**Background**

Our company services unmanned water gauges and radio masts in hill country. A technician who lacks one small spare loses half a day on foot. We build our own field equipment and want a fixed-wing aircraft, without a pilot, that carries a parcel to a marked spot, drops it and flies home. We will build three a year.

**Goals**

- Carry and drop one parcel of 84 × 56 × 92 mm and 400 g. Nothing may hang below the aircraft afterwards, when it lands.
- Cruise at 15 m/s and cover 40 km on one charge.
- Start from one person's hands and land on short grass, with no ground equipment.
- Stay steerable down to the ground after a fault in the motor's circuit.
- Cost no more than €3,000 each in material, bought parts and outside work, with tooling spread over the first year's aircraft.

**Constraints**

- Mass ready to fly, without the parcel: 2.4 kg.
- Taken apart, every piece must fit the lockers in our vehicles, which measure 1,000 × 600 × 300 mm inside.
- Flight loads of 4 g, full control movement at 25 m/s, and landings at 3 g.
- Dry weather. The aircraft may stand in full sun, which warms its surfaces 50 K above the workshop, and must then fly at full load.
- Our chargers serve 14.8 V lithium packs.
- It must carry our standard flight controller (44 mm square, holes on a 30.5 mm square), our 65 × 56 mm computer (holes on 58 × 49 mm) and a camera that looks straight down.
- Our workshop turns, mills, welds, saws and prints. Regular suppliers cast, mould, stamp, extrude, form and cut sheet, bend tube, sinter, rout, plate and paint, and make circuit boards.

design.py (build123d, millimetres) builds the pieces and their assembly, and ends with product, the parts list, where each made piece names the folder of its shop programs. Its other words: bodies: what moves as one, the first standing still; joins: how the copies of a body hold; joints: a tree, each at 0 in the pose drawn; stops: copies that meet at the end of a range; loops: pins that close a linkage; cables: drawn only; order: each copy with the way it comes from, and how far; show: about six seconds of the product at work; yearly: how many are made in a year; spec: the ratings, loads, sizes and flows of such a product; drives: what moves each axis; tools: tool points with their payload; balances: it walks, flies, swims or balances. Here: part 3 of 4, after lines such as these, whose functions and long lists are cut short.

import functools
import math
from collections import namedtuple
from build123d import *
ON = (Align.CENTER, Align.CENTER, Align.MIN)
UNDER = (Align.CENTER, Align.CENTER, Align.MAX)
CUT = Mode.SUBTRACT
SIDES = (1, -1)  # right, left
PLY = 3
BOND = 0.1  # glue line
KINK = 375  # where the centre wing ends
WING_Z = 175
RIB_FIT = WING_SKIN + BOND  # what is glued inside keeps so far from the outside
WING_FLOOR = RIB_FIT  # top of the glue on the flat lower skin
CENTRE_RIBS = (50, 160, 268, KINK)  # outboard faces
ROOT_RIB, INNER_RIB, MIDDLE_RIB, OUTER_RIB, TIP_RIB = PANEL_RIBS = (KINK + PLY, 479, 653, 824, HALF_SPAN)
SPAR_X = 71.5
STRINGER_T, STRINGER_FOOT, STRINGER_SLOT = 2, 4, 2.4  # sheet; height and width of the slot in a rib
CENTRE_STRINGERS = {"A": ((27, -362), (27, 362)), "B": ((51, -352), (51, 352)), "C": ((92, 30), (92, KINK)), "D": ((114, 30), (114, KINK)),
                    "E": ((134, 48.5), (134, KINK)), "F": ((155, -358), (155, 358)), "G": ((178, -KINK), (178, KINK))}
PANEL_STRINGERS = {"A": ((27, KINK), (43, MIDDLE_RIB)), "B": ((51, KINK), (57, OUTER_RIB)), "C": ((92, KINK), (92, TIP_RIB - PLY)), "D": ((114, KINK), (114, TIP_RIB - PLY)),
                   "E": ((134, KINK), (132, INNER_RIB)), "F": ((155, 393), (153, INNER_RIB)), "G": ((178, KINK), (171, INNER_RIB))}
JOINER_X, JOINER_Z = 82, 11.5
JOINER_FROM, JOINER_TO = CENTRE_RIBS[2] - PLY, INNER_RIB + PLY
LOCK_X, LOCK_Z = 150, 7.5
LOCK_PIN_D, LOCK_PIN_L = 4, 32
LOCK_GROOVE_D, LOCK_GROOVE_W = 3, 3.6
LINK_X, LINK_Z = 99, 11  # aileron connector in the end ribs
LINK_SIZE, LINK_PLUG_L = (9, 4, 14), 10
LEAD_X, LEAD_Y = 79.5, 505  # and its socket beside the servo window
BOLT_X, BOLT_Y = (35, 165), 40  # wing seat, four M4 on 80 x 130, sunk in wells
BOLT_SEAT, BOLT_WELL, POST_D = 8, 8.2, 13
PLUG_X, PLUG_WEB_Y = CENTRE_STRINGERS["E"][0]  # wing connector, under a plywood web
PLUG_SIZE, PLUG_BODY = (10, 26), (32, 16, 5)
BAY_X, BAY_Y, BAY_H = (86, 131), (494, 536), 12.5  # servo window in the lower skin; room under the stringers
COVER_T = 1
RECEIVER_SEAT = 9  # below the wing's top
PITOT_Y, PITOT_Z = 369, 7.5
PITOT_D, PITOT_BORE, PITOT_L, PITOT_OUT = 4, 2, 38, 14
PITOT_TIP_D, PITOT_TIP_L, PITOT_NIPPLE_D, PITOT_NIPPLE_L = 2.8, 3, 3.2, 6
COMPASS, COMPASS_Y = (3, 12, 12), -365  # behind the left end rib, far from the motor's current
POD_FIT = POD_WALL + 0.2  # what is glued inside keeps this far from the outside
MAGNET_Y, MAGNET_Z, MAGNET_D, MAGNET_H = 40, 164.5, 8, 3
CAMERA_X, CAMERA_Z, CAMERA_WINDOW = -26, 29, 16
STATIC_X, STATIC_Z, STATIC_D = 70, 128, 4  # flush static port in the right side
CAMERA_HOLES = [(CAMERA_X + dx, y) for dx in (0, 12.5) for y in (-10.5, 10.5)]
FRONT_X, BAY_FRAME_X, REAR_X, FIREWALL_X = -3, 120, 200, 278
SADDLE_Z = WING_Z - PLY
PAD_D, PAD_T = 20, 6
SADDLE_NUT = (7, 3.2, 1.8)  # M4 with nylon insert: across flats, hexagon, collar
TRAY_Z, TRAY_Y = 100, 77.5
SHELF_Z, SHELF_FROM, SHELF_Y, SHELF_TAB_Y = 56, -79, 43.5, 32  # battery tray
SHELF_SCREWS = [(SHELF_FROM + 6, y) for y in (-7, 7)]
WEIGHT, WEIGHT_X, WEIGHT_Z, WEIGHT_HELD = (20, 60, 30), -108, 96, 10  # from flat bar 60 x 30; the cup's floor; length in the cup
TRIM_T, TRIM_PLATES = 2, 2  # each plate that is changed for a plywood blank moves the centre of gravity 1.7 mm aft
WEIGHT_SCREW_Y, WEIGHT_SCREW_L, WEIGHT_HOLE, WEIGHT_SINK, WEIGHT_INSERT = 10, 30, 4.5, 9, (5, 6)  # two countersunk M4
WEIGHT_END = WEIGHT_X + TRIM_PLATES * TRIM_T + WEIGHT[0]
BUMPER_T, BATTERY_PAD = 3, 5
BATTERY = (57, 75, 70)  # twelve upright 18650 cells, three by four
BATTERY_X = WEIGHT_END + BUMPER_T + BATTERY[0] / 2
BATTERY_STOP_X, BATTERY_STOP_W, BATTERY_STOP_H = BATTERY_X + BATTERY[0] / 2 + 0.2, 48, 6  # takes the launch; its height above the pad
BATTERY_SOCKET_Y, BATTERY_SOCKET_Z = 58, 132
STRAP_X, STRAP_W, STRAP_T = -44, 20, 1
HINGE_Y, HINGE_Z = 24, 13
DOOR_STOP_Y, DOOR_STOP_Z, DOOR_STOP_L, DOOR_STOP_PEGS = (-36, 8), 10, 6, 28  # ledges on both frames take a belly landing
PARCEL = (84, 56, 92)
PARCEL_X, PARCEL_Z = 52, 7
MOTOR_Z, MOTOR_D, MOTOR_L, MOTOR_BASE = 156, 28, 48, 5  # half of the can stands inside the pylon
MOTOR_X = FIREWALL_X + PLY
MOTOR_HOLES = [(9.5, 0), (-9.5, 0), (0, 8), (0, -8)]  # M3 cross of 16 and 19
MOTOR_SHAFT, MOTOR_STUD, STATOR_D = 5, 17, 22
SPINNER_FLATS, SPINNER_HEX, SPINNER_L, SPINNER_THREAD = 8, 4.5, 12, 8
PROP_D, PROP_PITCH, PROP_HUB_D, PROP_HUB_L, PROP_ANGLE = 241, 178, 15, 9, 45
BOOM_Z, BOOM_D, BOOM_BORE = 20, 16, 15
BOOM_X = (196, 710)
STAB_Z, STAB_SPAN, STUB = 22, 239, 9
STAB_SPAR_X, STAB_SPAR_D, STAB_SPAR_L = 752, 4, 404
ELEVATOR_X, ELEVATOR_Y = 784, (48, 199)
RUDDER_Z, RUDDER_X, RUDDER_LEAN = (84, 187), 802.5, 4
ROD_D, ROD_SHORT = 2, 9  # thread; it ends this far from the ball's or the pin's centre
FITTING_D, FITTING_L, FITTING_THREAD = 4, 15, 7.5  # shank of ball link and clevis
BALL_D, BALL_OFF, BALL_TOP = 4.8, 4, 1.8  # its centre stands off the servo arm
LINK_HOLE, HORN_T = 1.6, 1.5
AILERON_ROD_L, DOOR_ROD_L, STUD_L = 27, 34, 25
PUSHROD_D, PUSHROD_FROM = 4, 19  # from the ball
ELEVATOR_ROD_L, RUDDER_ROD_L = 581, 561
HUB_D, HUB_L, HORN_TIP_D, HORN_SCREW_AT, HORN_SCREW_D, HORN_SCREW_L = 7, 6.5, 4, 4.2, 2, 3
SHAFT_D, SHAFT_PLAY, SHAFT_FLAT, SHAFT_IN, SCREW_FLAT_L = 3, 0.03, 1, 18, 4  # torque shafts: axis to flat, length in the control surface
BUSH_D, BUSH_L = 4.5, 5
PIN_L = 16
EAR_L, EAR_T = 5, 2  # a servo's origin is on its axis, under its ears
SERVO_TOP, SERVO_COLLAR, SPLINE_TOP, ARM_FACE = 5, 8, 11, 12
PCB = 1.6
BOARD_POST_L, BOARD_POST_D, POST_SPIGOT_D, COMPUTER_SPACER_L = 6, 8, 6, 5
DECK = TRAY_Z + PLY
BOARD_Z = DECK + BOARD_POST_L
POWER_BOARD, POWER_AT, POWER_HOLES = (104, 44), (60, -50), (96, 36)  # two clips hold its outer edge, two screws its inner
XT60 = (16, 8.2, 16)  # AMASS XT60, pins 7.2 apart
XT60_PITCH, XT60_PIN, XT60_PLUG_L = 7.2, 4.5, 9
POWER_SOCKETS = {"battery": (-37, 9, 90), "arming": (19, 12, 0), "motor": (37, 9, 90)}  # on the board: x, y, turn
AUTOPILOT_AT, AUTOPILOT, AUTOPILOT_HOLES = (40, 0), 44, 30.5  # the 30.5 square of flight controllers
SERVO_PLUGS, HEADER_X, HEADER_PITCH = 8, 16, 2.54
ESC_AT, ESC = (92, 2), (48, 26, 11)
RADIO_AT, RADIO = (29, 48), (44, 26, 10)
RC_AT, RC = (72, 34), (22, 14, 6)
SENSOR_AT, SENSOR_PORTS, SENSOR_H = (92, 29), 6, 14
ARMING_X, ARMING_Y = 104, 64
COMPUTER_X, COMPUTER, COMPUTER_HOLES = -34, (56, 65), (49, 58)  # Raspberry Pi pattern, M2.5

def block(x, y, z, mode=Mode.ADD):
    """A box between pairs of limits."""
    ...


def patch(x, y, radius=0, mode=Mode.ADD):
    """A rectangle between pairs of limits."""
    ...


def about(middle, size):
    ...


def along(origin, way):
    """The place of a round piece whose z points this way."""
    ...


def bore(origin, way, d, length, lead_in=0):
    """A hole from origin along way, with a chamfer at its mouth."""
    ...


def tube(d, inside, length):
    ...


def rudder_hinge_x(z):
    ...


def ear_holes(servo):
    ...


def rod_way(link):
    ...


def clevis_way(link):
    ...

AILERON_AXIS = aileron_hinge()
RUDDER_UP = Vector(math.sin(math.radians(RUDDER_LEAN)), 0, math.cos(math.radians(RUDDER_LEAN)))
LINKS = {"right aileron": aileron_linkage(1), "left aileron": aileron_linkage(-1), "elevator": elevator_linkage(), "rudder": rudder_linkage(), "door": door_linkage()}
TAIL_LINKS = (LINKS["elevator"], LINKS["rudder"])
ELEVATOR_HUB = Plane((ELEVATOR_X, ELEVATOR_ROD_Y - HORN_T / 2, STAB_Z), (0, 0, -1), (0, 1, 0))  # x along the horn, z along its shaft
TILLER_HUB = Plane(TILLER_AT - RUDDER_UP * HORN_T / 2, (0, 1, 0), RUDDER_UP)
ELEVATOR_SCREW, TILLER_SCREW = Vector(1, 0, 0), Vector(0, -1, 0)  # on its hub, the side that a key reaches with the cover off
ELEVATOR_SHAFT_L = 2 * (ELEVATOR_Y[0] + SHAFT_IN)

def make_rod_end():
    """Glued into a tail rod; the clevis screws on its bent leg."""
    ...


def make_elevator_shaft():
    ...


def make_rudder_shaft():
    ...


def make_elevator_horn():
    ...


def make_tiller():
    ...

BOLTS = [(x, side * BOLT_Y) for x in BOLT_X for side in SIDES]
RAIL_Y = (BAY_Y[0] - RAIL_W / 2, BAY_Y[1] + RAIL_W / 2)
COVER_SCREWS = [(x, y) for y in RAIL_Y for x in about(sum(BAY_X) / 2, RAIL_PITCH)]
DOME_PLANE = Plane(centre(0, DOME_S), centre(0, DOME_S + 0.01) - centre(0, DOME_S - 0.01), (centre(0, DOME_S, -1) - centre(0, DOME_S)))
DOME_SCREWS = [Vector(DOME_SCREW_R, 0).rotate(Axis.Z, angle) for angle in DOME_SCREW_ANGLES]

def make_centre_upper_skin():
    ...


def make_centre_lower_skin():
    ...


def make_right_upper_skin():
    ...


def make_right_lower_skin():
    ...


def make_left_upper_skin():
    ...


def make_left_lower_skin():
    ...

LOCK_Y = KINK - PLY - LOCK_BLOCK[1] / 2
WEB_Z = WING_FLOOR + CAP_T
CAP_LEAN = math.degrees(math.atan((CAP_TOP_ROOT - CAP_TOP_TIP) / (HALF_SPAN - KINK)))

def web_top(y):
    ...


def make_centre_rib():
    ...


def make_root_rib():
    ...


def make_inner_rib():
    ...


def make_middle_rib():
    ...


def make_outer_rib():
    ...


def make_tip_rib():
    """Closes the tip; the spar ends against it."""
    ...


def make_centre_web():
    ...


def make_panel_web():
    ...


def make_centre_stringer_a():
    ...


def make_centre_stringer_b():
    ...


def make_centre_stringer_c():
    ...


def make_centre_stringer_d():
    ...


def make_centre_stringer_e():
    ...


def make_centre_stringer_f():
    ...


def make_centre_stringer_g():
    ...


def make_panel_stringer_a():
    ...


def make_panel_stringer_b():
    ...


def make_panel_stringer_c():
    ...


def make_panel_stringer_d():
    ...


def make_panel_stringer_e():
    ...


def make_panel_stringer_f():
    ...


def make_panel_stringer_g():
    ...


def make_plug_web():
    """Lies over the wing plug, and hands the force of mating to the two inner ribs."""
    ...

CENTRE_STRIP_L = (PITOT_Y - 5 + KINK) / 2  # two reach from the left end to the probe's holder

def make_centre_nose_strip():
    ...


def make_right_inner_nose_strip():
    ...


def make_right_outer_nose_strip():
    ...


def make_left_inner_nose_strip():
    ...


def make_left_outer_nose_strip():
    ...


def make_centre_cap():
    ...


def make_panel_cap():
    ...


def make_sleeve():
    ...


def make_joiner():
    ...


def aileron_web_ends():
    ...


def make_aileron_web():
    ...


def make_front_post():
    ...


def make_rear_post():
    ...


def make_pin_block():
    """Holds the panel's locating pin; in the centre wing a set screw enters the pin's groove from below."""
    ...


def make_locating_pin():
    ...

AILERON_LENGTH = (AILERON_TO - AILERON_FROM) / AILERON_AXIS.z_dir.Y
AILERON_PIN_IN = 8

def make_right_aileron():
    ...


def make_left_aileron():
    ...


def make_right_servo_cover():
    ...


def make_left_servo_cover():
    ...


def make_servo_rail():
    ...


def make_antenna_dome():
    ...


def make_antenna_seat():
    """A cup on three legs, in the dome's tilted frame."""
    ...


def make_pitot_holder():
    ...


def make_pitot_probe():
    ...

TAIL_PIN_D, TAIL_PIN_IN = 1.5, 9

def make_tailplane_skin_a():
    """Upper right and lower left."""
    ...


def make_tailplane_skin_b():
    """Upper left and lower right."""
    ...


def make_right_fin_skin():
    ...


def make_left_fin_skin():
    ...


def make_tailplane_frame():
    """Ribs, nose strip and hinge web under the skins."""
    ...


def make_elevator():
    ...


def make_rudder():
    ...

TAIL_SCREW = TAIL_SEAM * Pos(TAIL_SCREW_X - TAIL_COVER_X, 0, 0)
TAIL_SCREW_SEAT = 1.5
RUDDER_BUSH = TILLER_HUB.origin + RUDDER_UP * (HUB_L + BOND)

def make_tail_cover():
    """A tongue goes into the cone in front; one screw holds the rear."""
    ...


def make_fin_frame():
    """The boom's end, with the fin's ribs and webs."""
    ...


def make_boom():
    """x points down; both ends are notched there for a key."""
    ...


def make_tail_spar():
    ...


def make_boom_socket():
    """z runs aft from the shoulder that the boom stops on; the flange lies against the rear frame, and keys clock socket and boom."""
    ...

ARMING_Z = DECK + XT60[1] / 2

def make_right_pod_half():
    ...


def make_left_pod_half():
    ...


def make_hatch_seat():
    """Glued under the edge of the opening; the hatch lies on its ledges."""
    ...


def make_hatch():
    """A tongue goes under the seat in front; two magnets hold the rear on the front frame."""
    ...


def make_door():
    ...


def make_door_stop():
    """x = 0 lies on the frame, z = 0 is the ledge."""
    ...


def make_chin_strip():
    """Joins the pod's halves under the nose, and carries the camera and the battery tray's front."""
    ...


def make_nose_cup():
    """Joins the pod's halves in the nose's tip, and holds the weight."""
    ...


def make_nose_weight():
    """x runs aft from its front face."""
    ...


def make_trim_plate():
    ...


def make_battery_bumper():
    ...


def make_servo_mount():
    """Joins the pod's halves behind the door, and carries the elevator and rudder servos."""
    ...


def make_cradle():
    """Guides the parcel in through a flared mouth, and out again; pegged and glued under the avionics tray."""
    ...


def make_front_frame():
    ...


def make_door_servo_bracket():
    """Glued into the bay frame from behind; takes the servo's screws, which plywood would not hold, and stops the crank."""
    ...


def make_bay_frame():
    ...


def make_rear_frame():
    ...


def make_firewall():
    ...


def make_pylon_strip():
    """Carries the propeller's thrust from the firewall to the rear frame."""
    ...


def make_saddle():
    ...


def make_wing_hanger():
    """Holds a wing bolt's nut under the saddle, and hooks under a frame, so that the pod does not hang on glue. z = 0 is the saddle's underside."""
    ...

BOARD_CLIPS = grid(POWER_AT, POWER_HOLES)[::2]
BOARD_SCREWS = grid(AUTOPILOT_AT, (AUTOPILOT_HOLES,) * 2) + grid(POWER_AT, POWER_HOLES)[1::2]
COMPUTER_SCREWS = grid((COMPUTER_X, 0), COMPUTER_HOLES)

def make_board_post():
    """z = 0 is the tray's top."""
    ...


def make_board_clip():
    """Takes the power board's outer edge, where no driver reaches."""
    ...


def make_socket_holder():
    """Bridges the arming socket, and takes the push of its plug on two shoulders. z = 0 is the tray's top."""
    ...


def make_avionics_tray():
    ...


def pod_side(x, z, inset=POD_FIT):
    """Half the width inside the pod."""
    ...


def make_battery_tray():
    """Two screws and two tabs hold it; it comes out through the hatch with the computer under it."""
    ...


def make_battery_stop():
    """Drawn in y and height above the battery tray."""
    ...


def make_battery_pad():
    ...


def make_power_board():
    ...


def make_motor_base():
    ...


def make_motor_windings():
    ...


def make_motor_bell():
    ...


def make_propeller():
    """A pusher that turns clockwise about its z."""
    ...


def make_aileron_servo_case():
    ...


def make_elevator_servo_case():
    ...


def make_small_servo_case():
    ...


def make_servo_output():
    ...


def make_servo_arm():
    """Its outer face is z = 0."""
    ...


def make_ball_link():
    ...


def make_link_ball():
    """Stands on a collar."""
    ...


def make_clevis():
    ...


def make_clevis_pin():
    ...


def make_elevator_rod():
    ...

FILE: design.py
def make_rudder_rod():
    return tube(PUSHROD_D, ROD_D + BOND, RUDDER_ROD_L)


def make_tail_bush():
    return tube(BUSH_D, SHAFT_D, BUSH_L)


def cased(size, radius):
    with BuildPart() as unit:
        Box(*size, align=ON)
        fillet(unit.edges(), radius)
    return unit.part


def make_battery():
    return cased(BATTERY, 3)


def make_strap():
    with BuildPart() as strap:
        with BuildSketch(Plane.YZ):
            height = PLY + BATTERY_PAD + BATTERY[2]
            patch(about(0, BATTERY[1] + 2 * STRAP_T), (-STRAP_T, height + STRAP_T), 1.5)
            patch(about(0, BATTERY[1]), (0, height), 0.5, CUT)
        extrude(amount=STRAP_W / 2, both=True)
    return strap.part


def make_parcel():
    return cased(PARCEL, 4)


def make_speed_controller():
    with BuildPart() as unit:
        add(cased((*ESC[:2], ESC[2] - 3), 1.5))
        with Locations((4, 0, ESC[2] - 3)), GridLocations(0, 4, 1, 6):
            Box(32, 1.2, 3, align=ON)  # cooling fins
    return unit.part


def make_telemetry_radio():
    with BuildPart() as unit:
        add(cased(RADIO, 1.5))
        with Locations(along((RADIO[0] / 2, 6, RADIO[2] / 2 + 1), (1, 0, 0))):
            Cylinder(3, 45, align=ON)  # stub aerial
    return unit.part


def make_control_receiver():
    return cased(RC, 1)


HEADER_H, SIGNAL_H = 2.5, 4.5
HEADER_Y = [(k - (SERVO_PLUGS - 1) / 2) * (HEADER_PITCH + 0.1) for k in range(SERVO_PLUGS)]
SIGNAL_PORTS = {"power": (5.5, -18.5, 0), "airspeed": (-5.5, -18.5, 0), "radio": (-5.5, 18.5, 0), "receiver": (5.5, 18.5, 0), "computer": (-18.5, -5.5, 90), "wing": (-18.5, 5.5, 90)}


def make_flight_controller():
    with BuildPart() as unit:
        with BuildSketch():
            RectangleRounded(AUTOPILOT, AUTOPILOT, 3)
            with GridLocations(AUTOPILOT_HOLES, AUTOPILOT_HOLES, 2, 2):
                Circle(1.6, mode=CUT)
        extrude(amount=PCB)
        with Locations((-2, 0, PCB)):
            Box(14, 14, 1.5, align=ON)  # processor
            with Locations((0, 11.5), (0, -11.5)):
                Box(4, 4, 1, align=ON)  # gyroscopes and barometer
        with Locations((HEADER_X, 0, PCB)):
            Box(3 * HEADER_PITCH, SERVO_PLUGS * (HEADER_PITCH + 0.1), HEADER_H, align=ON)
            with Locations(*((x, y, 0) for y in HEADER_Y for x in (-HEADER_PITCH, 0, HEADER_PITCH))):
                Box(0.64, 0.64, HEADER_H + 6, align=ON)
        with Locations(*(Location((x, y, PCB), turn) for x, y, turn in SIGNAL_PORTS.values())):
            Box(10, 4.2, SIGNAL_H, align=ON)
    return unit.part


SERVO_PLUG_L = 14


def make_servo_plug():
    with BuildPart() as plug:
        Box(3 * HEADER_PITCH + 0.2, HEADER_PITCH, SERVO_PLUG_L, align=ON)
        chamfer(plug.edges().filter_by(Axis.Z).group_by(Axis.Y)[-1], 0.5)  # key
        with GridLocations(HEADER_PITCH, 0, 3, 1):
            Box(0.62, 0.62, 6.5, align=ON, mode=CUT)
    return plug.part


def make_computer():
    """Hangs under the battery tray, its parts downward."""
    with BuildPart() as unit:
        with BuildSketch():
            RectangleRounded(*COMPUTER, 3)
            with GridLocations(*COMPUTER_HOLES, 2, 2):
                Circle(1.35, mode=CUT)
        extrude(amount=PCB)
        for x, y, height in (((-6, 8), (-12, 2), 2), ((22, 27), (-25, 25), 8), ((-28, -17), (-8, 7), 6), ((-5, 8), (18, 32.5), 7), ((-28, -8), (11, 14.5), 5.5)):
            block(x, y, (-height, 0))  # processor, header, video, USB and camera sockets
    return unit.part


def make_camera():
    with BuildPart() as unit:
        with BuildSketch():
            patch((-9.5, 14.5), (-12.5, 12.5), 2)
            with Locations(*((x - CAMERA_X, y) for x, y in CAMERA_HOLES)):
                Circle(1.1, mode=CUT)
        extrude(amount=1)
        Box(8.5, 8.5, 4, align=UNDER)
        Cylinder(3.6, 8, align=UNDER)
        block((-9.5, -4.5), (-10, 10), (1, 3.5))
    return unit.part

def make_navigation_receiver():
    with BuildPart() as unit:
        with BuildSketch():
            RectangleRounded(25, 25, 2)
        extrude(amount=4)
        with BuildSketch(Plane.XY.offset(4)):
            RectangleRounded(21, 21, 2.5)  # ceramic patch
        extrude(amount=4)
    return unit.part


def make_airspeed_sensor():
    """Its two ports, for the probe and the static port, point up."""
    with BuildPart() as unit:
        block((-8, 8), (-11, 11), (0, PCB))
        block((-6, 6), (-6, 6), (PCB, 8))
        with GridLocations(0, SENSOR_PORTS, 1, 2):
            Cylinder(1.5, SENSOR_H, align=ON)
    return unit.part


STATIC_L = 9


def make_static_port():
    """z runs inward from its face, which is flush with the skin."""
    with BuildPart() as port:
        Cylinder(STATIC_D / 2, POD_FIT, align=ON)
        with Locations((0, 0, POD_FIT)):
            Cylinder(STATIC_D, 1, align=ON)
        Cylinder(PITOT_NIPPLE_D / 2, STATIC_L, align=ON)
        bore((0, 0, 0), (0, 0, 1), 1, STATIC_L)
    return port.part


def make_compass():
    with BuildPart() as unit:
        block((-PCB, 0), about(0, COMPASS[1]), about(0, COMPASS[2]))
        block((-COMPASS[0], -PCB), about(0, 4), about(0, 4))
    return unit.part


def keyed_outline(length, width):
    """The cut corners lie at the minus pole, as on every XT60."""
    with BuildSketch() as outline:
        Rectangle(length, width)
        chamfer(outline.vertices().group_by(Axis.X)[0], width * 0.3)
    return outline.sketch


def socket_shell(size, wall, depth):
    """Stands on z = 0, its keyed mouth upward."""
    with BuildPart() as socket:
        Box(*size, align=ON)
        extrude(Plane.XY.offset(size[2]) * keyed_outline(size[0] - 2 * wall, size[1] - 2 * wall), -depth, mode=CUT)
    return socket.part


def plug_body(size, wall, depth):
    """Its shoulder is z = 0, its tongue points down."""
    with BuildPart() as plug:
        Box(*size, align=ON)
        extrude(keyed_outline(size[0] - 2 * wall + 0.02, size[1] - 2 * wall + 0.02), 0.5 - depth)
    return plug.part


def make_power_socket():
    return socket_shell(XT60, 0.9, 8)


def make_power_plug():
    return plug_body((*XT60[:2], XT60_PLUG_L), 0.9, 8)


def make_arming_plug():
    with BuildPart() as plug:
        add(make_power_plug())
        with Locations(along((0, 0, XT60_PLUG_L), (0, 1, 0))):
            Torus(4.5, 1.8)  # the wire that bridges both poles
    return plug.part


def make_wing_socket():
    return socket_shell((PLUG_SIZE[1] + 3, PLUG_SIZE[0] + 3, 12), 1.5, 7)


def make_wing_plug():
    return plug_body(PLUG_BODY, 3, 7.5)


def make_panel_socket():
    return socket_shell(LINK_SIZE, 0.7, 6)


def make_panel_plug():
    return plug_body((*LINK_SIZE[:2], LINK_PLUG_L), 0.7, 6)


# ---------------------------------------------------------------- standard parts
WASHER_T, SET_SCREW_L, LINK_SCREW_L = 1, 6, 10


def screw(d, length, head_d, head_h, socket=0, pointed=False):
    """With a hexagon socket, or else a cross recess."""
    tip = 0.8 * d if pointed else 0.12 * d
    with BuildPart() as part:
        with BuildSketch(Plane.XZ):
            with BuildLine():
                Polyline((0.28 * head_d, head_h), (0, head_h), (0, -length), (0.1 * d if pointed else d / 2 - tip, -length), (d / 2, tip - length), (d / 2, 0), (head_d / 2, 0), (head_d / 2, 0.35 * head_h))
                RadiusArc((head_d / 2, 0.35 * head_h), (0.28 * head_d, head_h), -head_h)
            make_face()
        revolve(axis=Axis.Z)
        with BuildSketch(Plane.XY.offset(head_h)):
            if socket:
                RegularPolygon(socket / 2, 6, major_radius=False)
            else:
                Rectangle(0.5 * head_d, 0.12 * head_d)
                Rectangle(0.12 * head_d, 0.5 * head_d)
        extrude(amount=-0.6 * head_h, mode=CUT)
    return part.part


def nut(d, flats, height, collar=0):
    with BuildPart() as part:
        with BuildSketch():
            RegularPolygon(flats / 2, 6, major_radius=False)
        extrude(amount=height)
        if collar:
            Cylinder(flats / 2 - 0.3, height + collar, align=ON)
        bore((0, 0, 0), (0, 0, 1), d, height + collar)
    return part.part


def dowel(d, length, edge=0):
    with BuildPart() as part:
        Cylinder(d / 2, length, align=ON)
        chamfer(part.edges().filter_by(GeomType.CIRCLE), edge or d / 10)
    return part.part


@functools.cache
def make_tapping_screw():
    return screw(2, 8, 3.8, 1.66, pointed=True)


def make_tray_screw():
    return screw(2, 10, 3.8, 1.66, pointed=True)


def make_arm_screw():
    return screw(2, 5, 4, 1.6)


def make_computer_screw():
    return screw(2.5, 14, 5, 2.1)


def make_board_screw():
    return screw(2.9, 9.5, 5.5, 2.41, pointed=True)


def make_motor_screw():
    return screw(3, 8, 5.7, 1.65, socket=2)


def make_wing_bolt():
    return screw(4, 20, 7.6, 2.2, socket=2.5)


def make_computer_nut():
    return nut(2.5, 5, 2, 0.75)


def make_saddle_nut():
    return nut(4, *SADDLE_NUT)


def make_propeller_nut():
    radius = SPINNER_FLATS / 2 - 0.1
    with BuildPart() as spinner:
        with BuildSketch():
            RegularPolygon(SPINNER_FLATS / 2, 6, major_radius=False)
        extrude(amount=SPINNER_HEX)
        with BuildSketch(Plane.XZ):
            with BuildLine():
                Polyline((0, SPINNER_L), (0, SPINNER_HEX), (radius, SPINNER_HEX))
                EllipticalCenterArc((0, SPINNER_HEX), radius, SPINNER_L - SPINNER_HEX, start_angle=0, arc_size=90)
            make_face()
        revolve(axis=Axis.Z)
        bore((0, 0, 0), (0, 0, 1), MOTOR_SHAFT, SPINNER_THREAD)
    return spinner.part


def make_propeller_washer():
    return tube(10, 5.3, WASHER_T)


def make_computer_spacer():
    return tube(5, 2.7, COMPUTER_SPACER_L)


def make_hinge_pin():
    return dowel(2, PIN_L)


def make_tail_pin():
    return dowel(TAIL_PIN_D, PIN_L)


def make_magnet():
    return dowel(MAGNET_D, MAGNET_H, 0.15)


def threaded_rod(d, length, socket=0):
    with BuildPart() as part:
        Cylinder(d / 2, length, align=UNDER)
        chamfer(part.edges().group_by(Axis.Z)[0], 0.12 * d)
        if socket:
            with BuildSketch():
                RegularPolygon(socket / 2, 6, major_radius=False)
            extrude(amount=-0.6 * d, mode=CUT)
    return part.part


def make_set_screw():
    return threaded_rod(3, SET_SCREW_L, socket=1.5)


def make_horn_screw():
    return threaded_rod(HORN_SCREW_D, HORN_SCREW_L, socket=0.9)


def make_aileron_rod():
    return threaded_rod(ROD_D, AILERON_ROD_L)


def make_door_rod():
    return threaded_rod(ROD_D, DOOR_ROD_L)


def make_rod_stud():
    return threaded_rod(ROD_D, STUD_L)


def make_link_screw():
    with BuildPart() as part:
        add(threaded_rod(LINK_HOLE, LINK_SCREW_L))
        Cylinder(1.5, 1.6, align=ON)
        with BuildSketch(Plane.XY.offset(1.6)):
            RegularPolygon(0.75, 6, major_radius=False)
        extrude(amount=-0.9, mode=CUT)
    return part.part


def make_link_nut():
    return nut(LINK_HOLE, 3.2, 1.3)


def make_weight_screw():
    with BuildPart() as part:
        add(threaded_rod(4, WEIGHT_SCREW_L))
        Cone(2, 4.48, 2.48, align=UNDER)
        with BuildSketch():
            RegularPolygon(1.25, 6, major_radius=False)
        extrude(amount=-1.6, mode=CUT)
    return part.part


def heat_insert(d, outside, length):
    with BuildPart() as part:
        Cylinder(outside / 2, length, align=UNDER)
        bore((0, 0, 0), (0, 0, -1), d, length)
    return part.part


def make_insert():
    return heat_insert(3, 4, 4)


def make_weight_insert():
    return heat_insert(4, *WEIGHT_INSERT)


# ================================================================ where the pieces go
UP, DOWN, AFT, FORWARD = Vector(0, 0, 1), Vector(0, 0, -1), Vector(1, 0, 0), Vector(-1, 0, 0)
RIGHT, LEFT = Vector(0, 1, 0), Vector(0, -1, 0)
WING = Pos(0, 0, WING_Z)
DOME = WING * DOME_PLANE.location
STAB = [Pos(0, 0, STAB_Z), Pos(0, 0, STAB_Z) * Rot(180, 0, 0)]
BOOM = Plane((BOOM_X[0], 0, BOOM_Z), DOWN, AFT).location
MOTOR = Plane((MOTOR_X, 0, MOTOR_Z), RIGHT, AFT).location
PROPELLER = MOTOR * Pos(0, 0, MOTOR_L) * Rot(0, 0, PROP_ANGLE)
BOARD_TOP = BOARD_Z + PCB
COMPUTER_Z = SHELF_Z - COMPUTER_SPACER_L - PCB
POWER_PLACES = [Location((POWER_AT[0] + x, POWER_AT[1] + y, BOARD_TOP), turn) for x, y, turn in POWER_SOCKETS.values()]
ARMING = Plane((ARMING_X, ARMING_Y, ARMING_Z), AFT, RIGHT).location
BATTERY_SOCKET = Plane((FRONT_X + XT60[2], BATTERY_SOCKET_Y, BATTERY_SOCKET_Z), UP, FORWARD).location
LEAD_Z = WING_FLOOR + LINK_SIZE[1] / 2
PLUG_ROW = [Vector(AUTOPILOT_AT[0] + HEADER_X, AUTOPILOT_AT[1] + y, BOARD_TOP + HEADER_H) for y in HEADER_Y]
PANEL_MIDDLE = (KINK + TIP_RIB - PLY) / 2
SPAR_Z = (WEB_Z + web_top(0)) / 2
RUDDER_TOP = Vector(rudder_hinge_x(RUDDER_Z[1]), 0, RUDDER_Z[1])


def sided(point, side):
    return Vector(point.X, side * point.Y, point.Z)


def rib_places(*stations):
    return [WING * Plane.XZ.offset(-max(side * y, side * (y - PLY))).location for y in stations for side in SIDES]


def on_edge(start, way, thickness=PLY):
    """The place of a flat piece that stands upright and runs from start along way."""
    face = way.normalized().cross(UP)
    return WING * Plane(start - face * thickness / 2, way, face).location


def stringer_places(ends):
    """One that runs right across the wing stands once, the others on both sides."""
    a, b = (Vector(*end) for end in ends)
    return [on_edge(sided(a, side), sided(b - a, side), STRINGER_T) for side in (SIDES if a.Y > 0 else SIDES[:1])]


def outboard(x, y, z):
    """Right and left places in the wing, z pointing to the tip."""
    return [WING * Plane((x, side * y, z), AFT, RIGHT * side).location for side in SIDES]


def ear_screws(name):
    link = LINKS[name]
    seat = Rot(180, 0, 0) if name == "rudder" else Pos(0, 0, EAR_T)
    return [link.case.location * Pos(x, 0, 0) * seat for x in ear_holes(link.servo)]


def screw_way(name):
    """Where the head of a link's screw points: away from the servo, but for the rudder's, which is reached from above."""
    return LINKS[name].arm.z_dir * (-1 if name == "rudder" else 1)


def link_face(name, side):
    """The place of a link's screw (1) or nut (-1), on the ball or on the arm's far face."""
    link, way = LINKS[name], screw_way(name) * side
    return along(link.ball + way * (BALL_TOP if way.dot(link.arm.z_dir) > 0 else BALL_OFF + HORN_T), way)


def on_rod(link, distance, way=1):
    return along(link.ball + rod_way(link) * distance, rod_way(link) * way)


def static_port_place():
    skin_at = lambda x, z: Vector(x, pod_side(x, z, 0), z)
    at = skin_at(STATIC_X, STATIC_Z)
    return Plane(at, z_dir=(skin_at(STATIC_X + 1, STATIC_Z) - at).cross(skin_at(STATIC_X, STATIC_Z + 1) - at))


PANEL_CAPS = [WING * place for side in SIDES for place in (Pos(SPAR_X, side * PANEL_MIDDLE, WING_FLOOR), Pos(SPAR_X, side * PANEL_MIDDLE, web_top(PANEL_MIDDLE)) * Rot(-side * CAP_LEAN, 0, 0))]
AILERON_WEBS = [on_edge(sided(a, side), sided(b - a, side)) for a, b in [aileron_web_ends()] for side in SIDES]
PIN_BLOCKS = [WING * Pos(LOCK_X, side * y, 0) for y in (LOCK_Y, 2 * KINK - LOCK_Y) for side in SIDES]
HINGE_PINS = [WING * along(sided(AILERON_AXIS.from_local_coords((0, 0, start)), side), sided(AILERON_AXIS.z_dir, side)) for side in SIDES for start in (AILERON_PIN_IN - PIN_L, AILERON_LENGTH - AILERON_PIN_IN)]
HINGE_PINS += [along((x, HINGE_Y, HINGE_Z), AFT) for x in (FRONT_X - PLY, BAY_FRAME_X + 2 * PLY - PIN_L)]
TAIL_PINS = [place * along((ELEVATOR_X, ELEVATOR_Y[1] - TAIL_PIN_IN, 0), RIGHT) for place in STAB] + [along(RUDDER_TOP - RUDDER_UP * TAIL_PIN_IN, RUDDER_UP)]
BALL_LINKS = [Plane(link.ball, rod_way(link), rod_way(link).cross(link.pin).cross(rod_way(link))).location for link in LINKS.values()]
CLEVISES = [Plane(link.horn, -clevis_way(link), way).location for link, way in zip(LINKS.values(), (LINKS["right aileron"].pin, LINKS["left aileron"].pin, LEFT, -RUDDER_UP, AFT))]
ROD_ENDS = [Plane(link.knee, rod_way(link), rod_way(link).cross(clevis_way(link))).location for link in TAIL_LINKS]
HORN_SCREWS = [hub.location * along(side * (SHAFT_FLAT + HORN_SCREW_L) + UP * HORN_SCREW_AT, side) for hub, side in ((ELEVATOR_HUB, ELEVATOR_SCREW), (TILLER_HUB, TILLER_SCREW))]
TAIL_BUSHES = [along((ELEVATOR_X, side * STUB, STAB_Z), LEFT * side) for side in SIDES] + [along(RUDDER_BUSH, RUDDER_UP)]
DOOR_STOPS = [Location((x, sum(DOOR_STOP_Y) / 2, DOOR_STOP_Z), turn) for x, turn in ((FRONT_X + PLY, 0), (BAY_FRAME_X, 180))]
STATIC_PORT = static_port_place()
MAGNETS = [along((x, side * MAGNET_Y, MAGNET_Z), AFT) for x in (FRONT_X, FRONT_X - BOND - MAGNET_H) for side in SIDES]

if __name__ == "__main__":
    assembly = Compound(children=[
        make_right_pod_half(),  # Right pod half-1
        make_left_pod_half(),  # Left pod half-1
        make_hatch(),  # Hatch-1
        make_hatch_seat(),  # Hatch seat-1
        make_door(),  # Door-1
        *[place * make_door_stop() for place in DOOR_STOPS],  # Door stop
        make_chin_strip(),  # Chin strip-1
        make_servo_mount(),  # Servo mount-1
        make_cradle(),  # Cradle-1
        Plane.YZ.offset(FRONT_X).location * make_front_frame(),  # Front frame-1
        Plane.YZ.offset(BAY_FRAME_X).location * make_bay_frame(),  # Bay frame-1
        LINKS["door"].case.location * make_door_servo_bracket(),  # Door servo bracket-1
        Plane.YZ.offset(REAR_X).location * make_rear_frame(),  # Rear frame-1
        Plane.YZ.offset(FIREWALL_X).location * make_firewall(),  # Firewall-1
        Pos(0, 0, SADDLE_Z - PLY) * make_pylon_strip(),  # Pylon strip-1
        Pos(0, 0, SADDLE_Z) * make_saddle(),  # Saddle-1
        *[Location((x, y, SADDLE_Z), 180 * BOLT_X.index(x)) * make_wing_hanger() for x, y in BOLTS],  # Wing hanger
        *[Pos(x, y, SADDLE_Z - PAD_T + SADDLE_NUT[1]) * Rot(180, 0, 0) * make_saddle_nut() for x, y in BOLTS],  # Saddle nut
        Pos(0, 0, TRAY_Z) * make_avionics_tray(),  # Avionics tray-1
        Pos(0, 0, SHELF_Z) * make_battery_tray(),  # Battery tray-1
        Pos(0, 0, SHELF_Z + PLY) * make_battery_pad(),  # Battery pad-1
        Pos(BATTERY_STOP_X, 0, SHELF_Z + PLY) * Plane.YZ.location * make_battery_stop(),  # Battery stop-1
        *[Pos(x, y, SHELF_Z + PLY) * make_tray_screw() for x, y in SHELF_SCREWS],  # Tray screw
        make_nose_cup(),  # Nose cup-1
        *[along((WEIGHT_X, side * WEIGHT_SCREW_Y, WEIGHT_Z), AFT) * make_weight_insert() for side in SIDES],  # Weight insert
        *[Plane((WEIGHT_X + k * TRIM_T, 0, WEIGHT_Z), RIGHT, AFT).location * make_trim_plate() for k in range(TRIM_PLATES)],  # Trim plate
        Pos(WEIGHT_END - WEIGHT[0], 0, WEIGHT_Z) * make_nose_weight(),  # Nose weight-1
        *[along((WEIGHT_END, side * WEIGHT_SCREW_Y, WEIGHT_Z), AFT) * make_weight_screw() for side in SIDES],  # Weight screw
        Plane((WEIGHT_END, 0, WEIGHT_Z), RIGHT, AFT).location * make_battery_bumper(),  # Battery bumper-1
        *[place * make_magnet() for place in MAGNETS],  # Magnet
        Pos(PARCEL_X, 0, PARCEL_Z) * make_parcel(),  # Parcel-1

        WING * make_centre_upper_skin(),  # Centre upper skin-1
        WING * make_centre_lower_skin(),  # Centre lower skin-1
        WING * make_right_upper_skin(),  # Right upper skin-1
        WING * make_right_lower_skin(),  # Right lower skin-1
        WING * make_left_upper_skin(),  # Left upper skin-1
        WING * make_left_lower_skin(),  # Left lower skin-1
        *[place * make_centre_rib() for place in rib_places(*CENTRE_RIBS)],  # Centre rib
        *[place * make_root_rib() for place in rib_places(ROOT_RIB)],  # Root rib
        *[place * make_inner_rib() for place in rib_places(INNER_RIB)],  # Inner rib
        *[place * make_middle_rib() for place in rib_places(MIDDLE_RIB)],  # Middle rib
        *[place * make_outer_rib() for place in rib_places(OUTER_RIB)],  # Outer rib
        *[place * make_tip_rib() for place in rib_places(TIP_RIB)],  # Tip rib
        on_edge(AFT * SPAR_X, RIGHT) * make_centre_web(),  # Centre web-1
        *[on_edge(AFT * SPAR_X, RIGHT * side) * make_panel_web() for side in SIDES],  # Panel web
        *[place * make_aileron_web() for place in AILERON_WEBS],  # Aileron web
        *[place * make_centre_stringer_a() for place in stringer_places(CENTRE_STRINGERS["A"])],  # Centre stringer A
        *[place * make_centre_stringer_b() for place in stringer_places(CENTRE_STRINGERS["B"])],  # Centre stringer B
        *[place * make_centre_stringer_c() for place in stringer_places(CENTRE_STRINGERS["C"])],  # Centre stringer C
        *[place * make_centre_stringer_d() for place in stringer_places(CENTRE_STRINGERS["D"])],  # Centre stringer D
        *[place * make_centre_stringer_e() for place in stringer_places(CENTRE_STRINGERS["E"])],  # Centre stringer E
        *[place * make_centre_stringer_f() for place in stringer_places(CENTRE_STRINGERS["F"])],  # Centre stringer F
        *[place * make_centre_stringer_g() for place in stringer_places(CENTRE_STRINGERS["G"])],  # Centre stringer G
        *[place * make_panel_stringer_a() for place in stringer_places(PANEL_STRINGERS["A"])],  # Panel stringer A
        *[place * make_panel_stringer_b() for place in stringer_places(PANEL_STRINGERS["B"])],  # Panel stringer B
        *[place * make_panel_stringer_c() for place in stringer_places(PANEL_STRINGERS["C"])],  # Panel stringer C
        *[place * make_panel_stringer_d() for place in stringer_places(PANEL_STRINGERS["D"])],  # Panel stringer D
        *[place * make_panel_stringer_e() for place in stringer_places(PANEL_STRINGERS["E"])],  # Panel stringer E
        *[place * make_panel_stringer_f() for place in stringer_places(PANEL_STRINGERS["F"])],  # Panel stringer F
        *[place * make_panel_stringer_g() for place in stringer_places(PANEL_STRINGERS["G"])],  # Panel stringer G
        on_edge(Vector(PLUG_X, -PLUG_WEB_Y), RIGHT, STRINGER_T) * make_plug_web(),  # Plug web-1
        *[WING * Pos(0, k * CENTRE_STRIP_L - KINK, 0) * make_centre_nose_strip() for k in range(2)],  # Centre nose strip
        WING * make_right_inner_nose_strip(),  # Right inner nose strip-1
        WING * make_right_outer_nose_strip(),  # Right outer nose strip-1
        WING * make_left_inner_nose_strip(),  # Left inner nose strip-1
        WING * make_left_outer_nose_strip(),  # Left outer nose strip-1
        *[WING * Pos(SPAR_X, 0, z) * make_centre_cap() for z in (WING_FLOOR, web_top(0))],  # Centre cap
        *[place * make_panel_cap() for place in PANEL_CAPS],  # Panel cap
        *[place * make_sleeve() for place in outboard(JOINER_X, JOINER_FROM, JOINER_Z)],  # Sleeve
        *[place * make_joiner() for place in outboard(JOINER_X, JOINER_FROM, JOINER_Z)],  # Joiner
        *[WING * Pos(0, side * BOLT_Y, 0) * make_front_post() for side in SIDES],  # Front post
        *[WING * Pos(0, side * BOLT_Y, 0) * make_rear_post() for side in SIDES],  # Rear post
        *[WING * Pos(x, y, BOLT_SEAT) * make_wing_bolt() for x, y in BOLTS],  # Wing bolt
        *[place * make_pin_block() for place in PIN_BLOCKS],  # Pin block
        *[place * along((0, 0, RIB_FIT), DOWN) * make_insert() for place in PIN_BLOCKS[:2]],  # Insert
        *[place * along((0, 0, LOCK_Z - LOCK_GROOVE_D / 2 - SET_SCREW_L), DOWN) * make_set_screw() for place in PIN_BLOCKS[:2]],  # Set screw
        *[place * make_locating_pin() for place in outboard(LOCK_X, KINK - LOCK_PIN_L / 2, LOCK_Z)],  # Locating pin
        WING * make_right_aileron(),  # Right aileron-1
        WING * make_left_aileron(),  # Left aileron-1
        *[place * make_hinge_pin() for place in HINGE_PINS],  # Hinge pin
        WING * make_right_servo_cover(),  # Right servo cover-1
        WING * make_left_servo_cover(),  # Left servo cover-1
        *[WING * Pos(sum(BAY_X) / 2, side * y, RIB_FIT) * make_servo_rail() for side in SIDES for y in RAIL_Y],  # Servo rail
        *[WING * along((x, side * y, -COVER_T), DOWN) * make_tapping_screw() for side in SIDES for x, y in COVER_SCREWS],  # Cover screw
        DOME * make_antenna_dome(),  # Antenna dome-1
        DOME * make_antenna_seat(),  # Antenna seat-1
        *[DOME * Pos(at) * make_tapping_screw() for at in DOME_SCREWS],  # Dome screw
        WING * make_pitot_holder(),  # Pitot holder-1
        WING * along((-PITOT_OUT, PITOT_Y, PITOT_Z), AFT) * make_pitot_probe(),  # Pitot probe-1

        BOOM * make_boom(),  # Boom-1
        BOOM * make_boom_socket(),  # Boom socket-1
        make_fin_frame(),  # Fin frame-1
        make_tail_cover(),  # Tail cover-1
        TAIL_SCREW * along((0, 0, -TAIL_SCREW_SEAT), DOWN) * make_tapping_screw(),  # Tail screw-1
        make_right_fin_skin(),  # Right fin skin-1
        make_left_fin_skin(),  # Left fin skin-1
        make_rudder(),  # Rudder-1
        along((STAB_SPAR_X, -STAB_SPAR_L / 2, STAB_Z), RIGHT) * make_tail_spar(),  # Tail spar-1
        *[place * make_tailplane_frame() for place in STAB],  # Tailplane frame
        *[place * make_tailplane_skin_a() for place in STAB],  # Tailplane skin A
        *[place * make_tailplane_skin_b() for place in STAB],  # Tailplane skin B
        *[place * make_elevator() for place in STAB],  # Elevator
        *[place * make_tail_pin() for place in TAIL_PINS],  # Tail pin
        *[place * make_tail_bush() for place in TAIL_BUSHES],  # Tail bush
        Plane((ELEVATOR_X, -ELEVATOR_SHAFT_L / 2, STAB_Z), DOWN, RIGHT).location * make_elevator_shaft(),  # Elevator shaft-1
        ELEVATOR_HUB.location * make_elevator_horn(),  # Elevator horn-1
        TILLER_HUB.location * make_rudder_shaft(),  # Rudder shaft-1
        TILLER_HUB.location * make_tiller(),  # Tiller-1
        *[place * make_horn_screw() for place in HORN_SCREWS],  # Horn screw

        MOTOR * make_motor_base(),  # Motor base-1
        MOTOR * make_motor_windings(),  # Motor windings-1
        MOTOR * make_motor_bell(),  # Motor bell-1
        *[along((FIREWALL_X, y, MOTOR_Z + z), FORWARD) * make_motor_screw() for y, z in MOTOR_HOLES],  # Motor screw
        PROPELLER * make_propeller(),  # Propeller-1
        PROPELLER * Pos(0, 0, PROP_HUB_L) * make_propeller_washer(),  # Propeller washer-1
        PROPELLER * Pos(0, 0, PROP_HUB_L + WASHER_T) * make_propeller_nut(),  # Propeller nut-1

        *[LINKS[name].case.location * make_aileron_servo_case() for name in ("right aileron", "left aileron")],  # Aileron servo case
        LINKS["elevator"].case.location * make_elevator_servo_case(),  # Elevator servo case-1
        *[LINKS[name].case.location * make_small_servo_case() for name in ("rudder", "door")],  # Small servo case
        *[LINKS[name].arm.offset(-ARM_FACE).location * make_servo_output() for name in ("right aileron", "left aileron")],  # Aileron servo output
        LINKS["elevator"].arm.offset(-ARM_FACE).location * make_servo_output(),  # Elevator servo output-1
        *[LINKS[name].arm.offset(-ARM_FACE).location * make_servo_output() for name in ("rudder", "door")],  # Small servo output
        *[link.arm.location * make_servo_arm() for link in LINKS.values()],  # Servo arm
        *[link.arm.location * make_arm_screw() for link in LINKS.values()],  # Arm screw
        *[place * make_tapping_screw() for name in LINKS for place in ear_screws(name)],  # Servo screw
        *[on_rod(LINKS[name], ROD_SHORT, -1) * make_aileron_rod() for name in ("right aileron", "left aileron")],  # Aileron rod
        on_rod(LINKS["elevator"], PUSHROD_FROM) * make_elevator_rod(),  # Elevator rod-1
        on_rod(LINKS["rudder"], PUSHROD_FROM) * make_rudder_rod(),  # Rudder rod-1
        on_rod(LINKS["door"], ROD_SHORT, -1) * make_door_rod(),  # Door rod-1
        *[on_rod(link, ROD_SHORT, -1) * make_rod_stud() for link in TAIL_LINKS],  # Rod stud
        *[place * make_rod_end() for place in ROD_ENDS],  # Rod end
        *[place * make_ball_link() for place in BALL_LINKS],  # Ball link
        *[along(link.ball, link.arm.z_dir) * make_link_ball() for link in LINKS.values()],  # Link ball
        *[link_face(name, 1) * make_link_screw() for name in LINKS],  # Link screw
        *[link_face(name, -1) * make_link_nut() for name in LINKS],  # Link nut
        *[place * make_clevis() for place in CLEVISES],  # Clevis
        *[place * make_clevis_pin() for place in CLEVISES],  # Clevis pin

        Pos(BATTERY_X, 0, SHELF_Z + PLY + BATTERY_PAD) * make_battery(),  # Battery-1
        Pos(STRAP_X, 0, SHELF_Z) * make_strap(),  # Strap-1
        Pos(*POWER_AT, BOARD_Z) * make_power_board(),  # Power board-1
        *[place * make_power_socket() for place in (*POWER_PLACES, BATTERY_SOCKET, ARMING)],  # Power socket
        *[place * Pos(0, 0, XT60[2]) * make_power_plug() for place in (*POWER_PLACES, BATTERY_SOCKET)],  # Power plug

        ARMING * Pos(0, 0, XT60[2]) * make_arming_plug(),  # Arming plug-1
        Pos(ARMING_X, ARMING_Y, DECK) * make_socket_holder(),  # Socket holder-1
        Pos(*AUTOPILOT_AT, BOARD_Z) * make_flight_controller(),  # Flight controller-1
        *[Pos(at) * make_servo_plug() for at in PLUG_ROW],  # Servo plug
        *[Pos(x, y, DECK) * make_board_post() for x, y in BOARD_SCREWS],  # Board post
        *[Pos(x, y, DECK) * make_board_clip() for x, y in BOARD_CLIPS],  # Board clip
        *[Pos(x, y, BOARD_TOP) * make_board_screw() for x, y in BOARD_SCREWS],  # Board screw
        Pos(*ESC_AT, DECK) * make_speed_controller(),  # Speed controller-1
        Pos(*RADIO_AT, DECK) * make_telemetry_radio(),  # Telemetry radio-1
        Pos(*RC_AT, DECK) * make_control_receiver(),  # Control receiver-1
        Pos(COMPUTER_X, 0, COMPUTER_Z) * make_computer(),  # Computer-1
        *[Pos(x, y, COMPUTER_Z + PCB) * make_computer_spacer() for x, y in COMPUTER_SCREWS],  # Computer spacer
        *[Pos(x, y, SHELF_Z + PLY) * make_computer_screw() for x, y in COMPUTER_SCREWS],  # Computer screw
        *[along((x, y, COMPUTER_Z), DOWN) * make_computer_nut() for x, y in COMPUTER_SCREWS],  # Computer nut
        Pos(CAMERA_X, 0, CAMERA_Z) * make_camera(),  # Camera-1
        *[Pos(x, y, CAMERA_Z + 1) * make_tapping_screw() for x, y in CAMERA_HOLES],  # Camera screw
        DOME * Pos(0, 0, -RECEIVER_SEAT) * make_navigation_receiver(),  # Navigation receiver-1
        WING * Pos(SPAR_X - PLY / 2, COMPASS_Y, SPAR_Z) * make_compass(),  # Compass-1
        Pos(*SENSOR_AT, DECK) * make_airspeed_sensor(),  # Airspeed sensor-1
        STATIC_PORT.location * make_static_port(),  # Static port-1
        WING * Location((PLUG_X, 0, -12), 90) * make_wing_socket(),  # Wing socket-1
        WING * Location((PLUG_X, 0, RIB_FIT), 90) * make_wing_plug(),  # Wing plug-1
        *[place * make_panel_socket() for place in outboard(LINK_X, KINK - LINK_SIZE[2], LINK_Z) + outboard(LEAD_X, LEAD_Y, LEAD_Z)],  # Panel socket
        *[place * make_panel_plug() for place in outboard(LINK_X, KINK, LINK_Z) + outboard(LEAD_X, LEAD_Y + LINK_SIZE[2], LEAD_Z)],  # Panel plug
    ])


# ================================================================ the product
CARBON, NYLON, PALE = "#2e2e30 plastic", "#2a2a2c plastic", "#ddd3c2 plastic"


def made(material, finish, *names):
    return {name: {"folder": name.lower().replace(" ", "_"), "material": material, "finish": finish} for name in names}


def bought(what, material, finish, grams, **more):
    return {"bought": what, "material": material, "finish": finish, "grams": grams, **more}


def carbon(what, grams):
    return bought(what, "carbon fibre", CARBON, grams)


def thread(d, pitch, start, end, male=False):
    return {"male": male, "d": d, "pitch": pitch, "from": list(start), "to": list(end)}


def servo_pieces(name, what, grams):
    screw_hole = thread(2, 0.4, (0, 0, SPLINE_TOP), (0, 0, SPLINE_TOP - 5.5))
    return {f"{name} servo case": bought(what, "ABS", "black plastic", grams - 1), f"{name} servo output": bought(what, "brass C360", "brass", 1, threads=[screw_hole])}


def each(name, *numbers):
    return [f"{name}-{n}" for n in numbers]


def joined(how, copy, *others):
    return [[copy, other, how] for other in others]


def glued(copy, *others):
    return joined("glue", copy, *others)


def put(way, travel, *copies):
    return {"put": list(copies), "from": list(way), "travel": travel}


def led(moves, *copies):
    """Put in by several straight moves, listed from its place outward."""
    return {"put": list(copies), "path": [list(move) for move in moves]}


def group(name, first, *steps):
    return {"group": name, "steps": [{"put": first}, *steps]}


def cable(d, colour, leaves, arrives, *points):
    points = [Vector(point) for point in points]
    ways = [(b - a).normalized() for a, b in zip(points, points[1:])]
    ways = [leaves, *(a + b for a, b in zip(ways, ways[1:])), arrives]
    return {"d": d, "finish": f"{colour} rubber", "through": [["airframe", list(point), list(Vector(way).normalized())] for point, way in zip(points, ways)]}


MOTOR_NAME = "brushless outrunner motor 28 x 48, 750 rpm/V, 14.8 V 30 A 440 W, shaft M5 left-hand"
LINK_NAME = "ball link M2, nylon, with a 4.8 mm brass ball on a collar, bore 1.6"
FITTING_THREADS = [thread(ROD_D, 0.4, (FITTING_L, 0, 0), (FITTING_L - FITTING_THREAD, 0, 0))]
NOSE_STRIPS = [f"{hand} {part} nose strip" for hand in ("Right", "Left") for part in ("inner", "outer")]
PIECES = {
    **made("ASA", CARBON, "Right pod half", "Left pod half"),
    **made("phenolic laminate", CARBON, "Centre upper skin", "Centre lower skin", "Right upper skin", "Right lower skin", "Left upper skin", "Left lower skin",
           "Right fin skin", "Left fin skin", "Tailplane skin A", "Tailplane skin B"),
    **made("PA12", NYLON, "Hatch", "Door", "Chin strip", "Servo mount", "Cradle", "Nose cup", "Wing hanger", "Board post", "Board clip", "Front post", "Rear post", "Pin block", "Right aileron", "Left aileron", "Right servo cover",
           "Left servo cover", "Servo rail", "Door servo bracket", "Antenna seat", "Pitot holder", "Boom socket", "Tail cover", "Fin frame", "Tailplane frame",
           "Hatch seat", "Door stop", "Socket holder", "Centre nose strip", *NOSE_STRIPS),
    **made("foam", "#d8d2b8 plastic", *(f"Centre stringer {k}" for k in CENTRE_STRINGERS), *(f"Panel stringer {k}" for k in PANEL_STRINGERS)),  # rigid PET core foam
    **made("PA12", "black plastic", "Antenna dome"),
    **made("PA12", PALE, "Elevator", "Rudder"),
    **made("plywood", "plywood", "Front frame", "Bay frame", "Rear frame", "Pylon strip", "Avionics tray", "Battery tray", "Centre rib", "Root rib", "Inner rib",
           "Middle rib", "Outer rib", "Centre web", "Panel web", "Aileron web", "Plug web", "Battery stop"),
    **made("plywood", "#2e2e30 paint", "Tip rib", "Saddle"),
    **made("phenolic laminate", "#5a4a2a plastic", "Firewall"),
    **made("foam", "dark grey rubber", "Battery pad", "Battery bumper"),
    **made("mild steel S235", "zinc steel", "Nose weight", "Trim plate"),
    **made("stainless steel 303", "stainless steel", "Locating pin"),
    **made("stainless steel 304", "stainless steel", "Rod end"),
    **made("aluminium 7075-T6", "aluminium", "Elevator shaft", "Rudder shaft", "Elevator horn", "Tiller"),
    **made("aluminium 6061-T6", "#2a3aa8 anodised aluminium", "Pitot probe"),
    **made("FR4", "green plastic", "Power board"),
    "Boom": carbon("carbon fibre tube 16 x 15, roll-wrapped, 514 long, ends notched", 19.5),
    "Elevator rod": carbon(f"carbon fibre tube 4 x 2, {ELEVATOR_ROD_L} long", 8.1),
    "Rudder rod": carbon(f"carbon fibre tube 4 x 2, {RUDDER_ROD_L} long", 7.8),
    "Sleeve": carbon("carbon fibre tube 12 x 10, 110 long", 5.5),
    "Joiner": carbon("carbon fibre tube 10 x 8, 217 long", 9.5),
    "Tail spar": carbon("carbon fibre tube 4 x 3, 404 long", 3.4),
    "Centre cap": carbon("carbon fibre strip 6 x 1, 749 long", 7),
    "Panel cap": carbon("carbon fibre strip 6 x 1, 521 long", 4.8),
    "Motor base": bought(MOTOR_NAME, "aluminium 6061-T6", "black paint", 14, threads=[thread(3, 0.5, (x, y, 0), (x, y, MOTOR_BASE)) for x, y in MOTOR_HOLES]),
    "Motor windings": bought(MOTOR_NAME, "copper", "copper", 48),
    "Motor bell": bought(MOTOR_NAME, "mild steel S235", "#a81c20 paint", 40, threads=[thread(MOTOR_SHAFT, 0.8, (0, 0, MOTOR_L + 7), (0, 0, MOTOR_L + MOTOR_STUD), male=True)]),
    "Propeller": carbon("carbon fibre pusher propeller 9.5 x 7, two blades, 5 mm bore", 12),
    "Propeller nut": bought("spinner nut M5 left-hand, with nylon insert, 12 long", "aluminium 6061-T6", "aluminium", 1, threads=[thread(MOTOR_SHAFT, 0.8, (0, 0, 0), (0, 0, SPINNER_THREAD))]),
    **servo_pieces("Aileron", "thin wing servo 27 x 10 x 27, metal gears, 6 V, 0.33 N m", 14.5),
    **servo_pieces("Elevator", "servo 28 x 13 x 25, metal gears, ball bearing, 6 V, 0.29 N m", 20),
    **servo_pieces("Small", "servo 24 x 11 x 25, metal gears, 180 deg, 6 V, 0.19 N m", 12.6),
    "Servo arm": bought("servo arm, aluminium, 21 teeth, 1.6 mm holes at 7, 10.5 and 14", "aluminium 7075-T6", "black anodised aluminium", 0.5),
    "Ball link": bought(LINK_NAME, "PA6", "black plastic", 0.2, threads=FITTING_THREADS),
    "Link ball": bought(LINK_NAME, "brass C360", "brass", 0.45),
    "Clevis": bought("clevis M2, nylon, for 1.5 mm horns with 1.6 mm holes", "PA6", "black plastic", 0.22, threads=FITTING_THREADS),
    "Clevis pin": bought("press-in clevis pin for 1.6 mm holes, 4.2 long", "brass C360", "brass", 0.08),
    "Tail bush": bought("plain bush 3 x 4.5 x 5, plastic", "filled pa6 with solid lubricant", "dark grey plastic", 0.06),
    "Battery": bought("lithium-ion battery 4S3P of 18650 cells, 14.8 V 9000 mAh 45 A, with thermistor and a protection board that opens after 2 s above 120 A", "PVC", "#2850a0 plastic", 590),
    "Strap": bought("hook-and-loop battery strap 20 x 350", "webbing", "red fabric", 5, flexible=True),
    "Speed controller": bought("brushless speed controller 45 A, 4S, with bullet sockets for the motor", "aluminium 6061-T6", "black plastic", 42),
    "Flight controller": bought("flight controller 44 x 44, 5 V 2 W, with gyroscopes, barometer and eight servo headers", "FR4", "#202868 plastic", 22),
    "Telemetry radio": bought("telemetry radio 868 MHz 100 mW, 5 V, with stub aerial", "ABS", "grey plastic", 16),
    "Control receiver": bought("control receiver 2.4 GHz, 5 V", "ABS", "black plastic", 5),
    "Computer": bought("single-board computer 65 x 56, 5 V 5 W", "FR4", "green plastic", 29),
    "Camera": bought("camera module 25 x 24, 8 megapixels, 3.3 V", "FR4", "green plastic", 3),
    "Navigation receiver": bought("satellite navigation receiver 25 x 25 with patch aerial, 5 V", "FR4", "#b8a888 plastic", 14),
    "Airspeed sensor": bought("digital differential pressure sensor 1 psi on its board, 5 V", "FR4", "white plastic", 4),
    "Compass": bought("three-axis compass module 12 x 12, 5 V", "FR4", "#202868 plastic", 0.6),
    "Static port": bought("flush static port, 4 mm, with flange and 3 mm hose nipple", "aluminium 6061-T6", "black anodised aluminium", 0.3),
    "Power socket": bought("XT60 connector, pin half, 60 A", "PA6", "yellow plastic", 3.5),
    "Power plug": bought("XT60 connector, socket half, 60 A", "PA6", "yellow plastic", 3.5),
    "Arming plug": bought("XT60 arming plug with wire bridge, 60 A", "PA6", "black plastic", 5),
    "Servo plug": bought("servo lead plug, three pins at 2.54, 3 A", "PA6", "black plastic", 0.4),
    "Wing socket": bought("wing connector, 15 poles 3 A, socket half", "PA6", "black plastic", 4),
    "Wing plug": bought("wing connector, 15 poles 3 A, pin half", "PA6", "black plastic", 5),
    "Panel socket": bought("servo connector, three poles 3 A, socket half", "PA6", "black plastic", 0.5),
    "Panel plug": bought("servo connector, three poles 3 A, pin half", "PA6", "black plastic", 0.6),
    "Parcel": bought("parcel 84 x 56 x 92, 400 g", "card", "#d8641c plastic", 400, prop=True),
    "Computer spacer": bought("round spacer M2.5 x 5, bore 2.7, outside 5, nylon", "PA6", "white plastic", 0.08),
    **{name: {"bought": "TAPPING 2x8"} for name in ("Servo screw", "Cover screw", "Dome screw", "Camera screw", "Tail screw")},
    **{name: {"bought": standard} for name, standard in {
        "Tray screw": "TAPPING 2x10", "Board screw": "TAPPING 2.9x9.5", "Computer screw": "ISO7045 M2.5x14", "Computer nut": "ISO10511 M2.5", "Saddle nut": "ISO10511 M4",
        "Arm screw": "ISO7045 M2x5", "Motor screw": "ISO7380 M3x8", "Set screw": "ISO4026 M3x6",  # these three are set with threadlocker
        "Horn screw": "ISO4026 M2x3", "Link screw": "ISO4762 M1.6x10", "Link nut": "ISO4032 M1.6", "Weight screw": "ISO10642 M4x30",  # and so are these
        "Aileron rod": f"ROD M2x{AILERON_ROD_L}", "Door rod": f"ROD M2x{DOOR_ROD_L}", "Rod stud": f"ROD M2x{STUD_L}", "Weight insert": "INSERT M4x6",
        "Propeller washer": "ISO7089 M5", "Hinge pin": "ISO2338 2x16", "Tail pin": "ISO2338 1.5x16", "Insert": "INSERT M3x4", "Magnet": "MAGNET 8x3"}.items()},
    "Wing bolt": {"bought": "ISO7380 M4x20", "finish": "blackened steel"},
}

# ---------------------------------------------------------------- servo axes
# Each: servo and its number, the rod's copies, the copies that move, hinge axis, range, and rated torque, peak torque and speed at the hinge.
# The door is commanded at its crank, which passes dead centre; its figures are the servo's.
Control = namedtuple("Control", "servo number rod moves axis range rated peak speed")
CONTROLS = {
    "right aileron": Control("Aileron", 1, ["Aileron rod-1"], ["Right aileron-1", *each("Hinge pin", 1, 2)], LINKS["right aileron"].pin, (-20, 20), 0.16, 0.33, 500),
    "left aileron": Control("Aileron", 2, ["Aileron rod-2"], ["Left aileron-1", *each("Hinge pin", 3, 4)], -LINKS["left aileron"].pin, (-20, 20), 0.16, 0.33, 500),
    "elevator": Control("Elevator", 1, ["Elevator rod-1", "Rod stud-1", "Rod end-1"], [*each("Elevator", 1, 2), "Elevator shaft-1", "Elevator horn-1", "Horn screw-1"], RIGHT, (-20, 20), 0.16, 0.33, 400),
    "rudder": Control("Small", 1, ["Rudder rod-1", "Rod stud-2", "Rod end-2"], ["Rudder-1", "Rudder shaft-1", "Tiller-1", "Horn screw-2"], RUDDER_UP, (-25, 25), 0.09, 0.18, 570),
    "door": Control("Small", 2, ["Door rod-1"], ["Door-1"], AFT, (0, 90), 0.09, 0.19, 540),
}
Fittings = namedtuple("Fittings", "case output screws arm arm_screw link ball link_screw nut clevis pin")
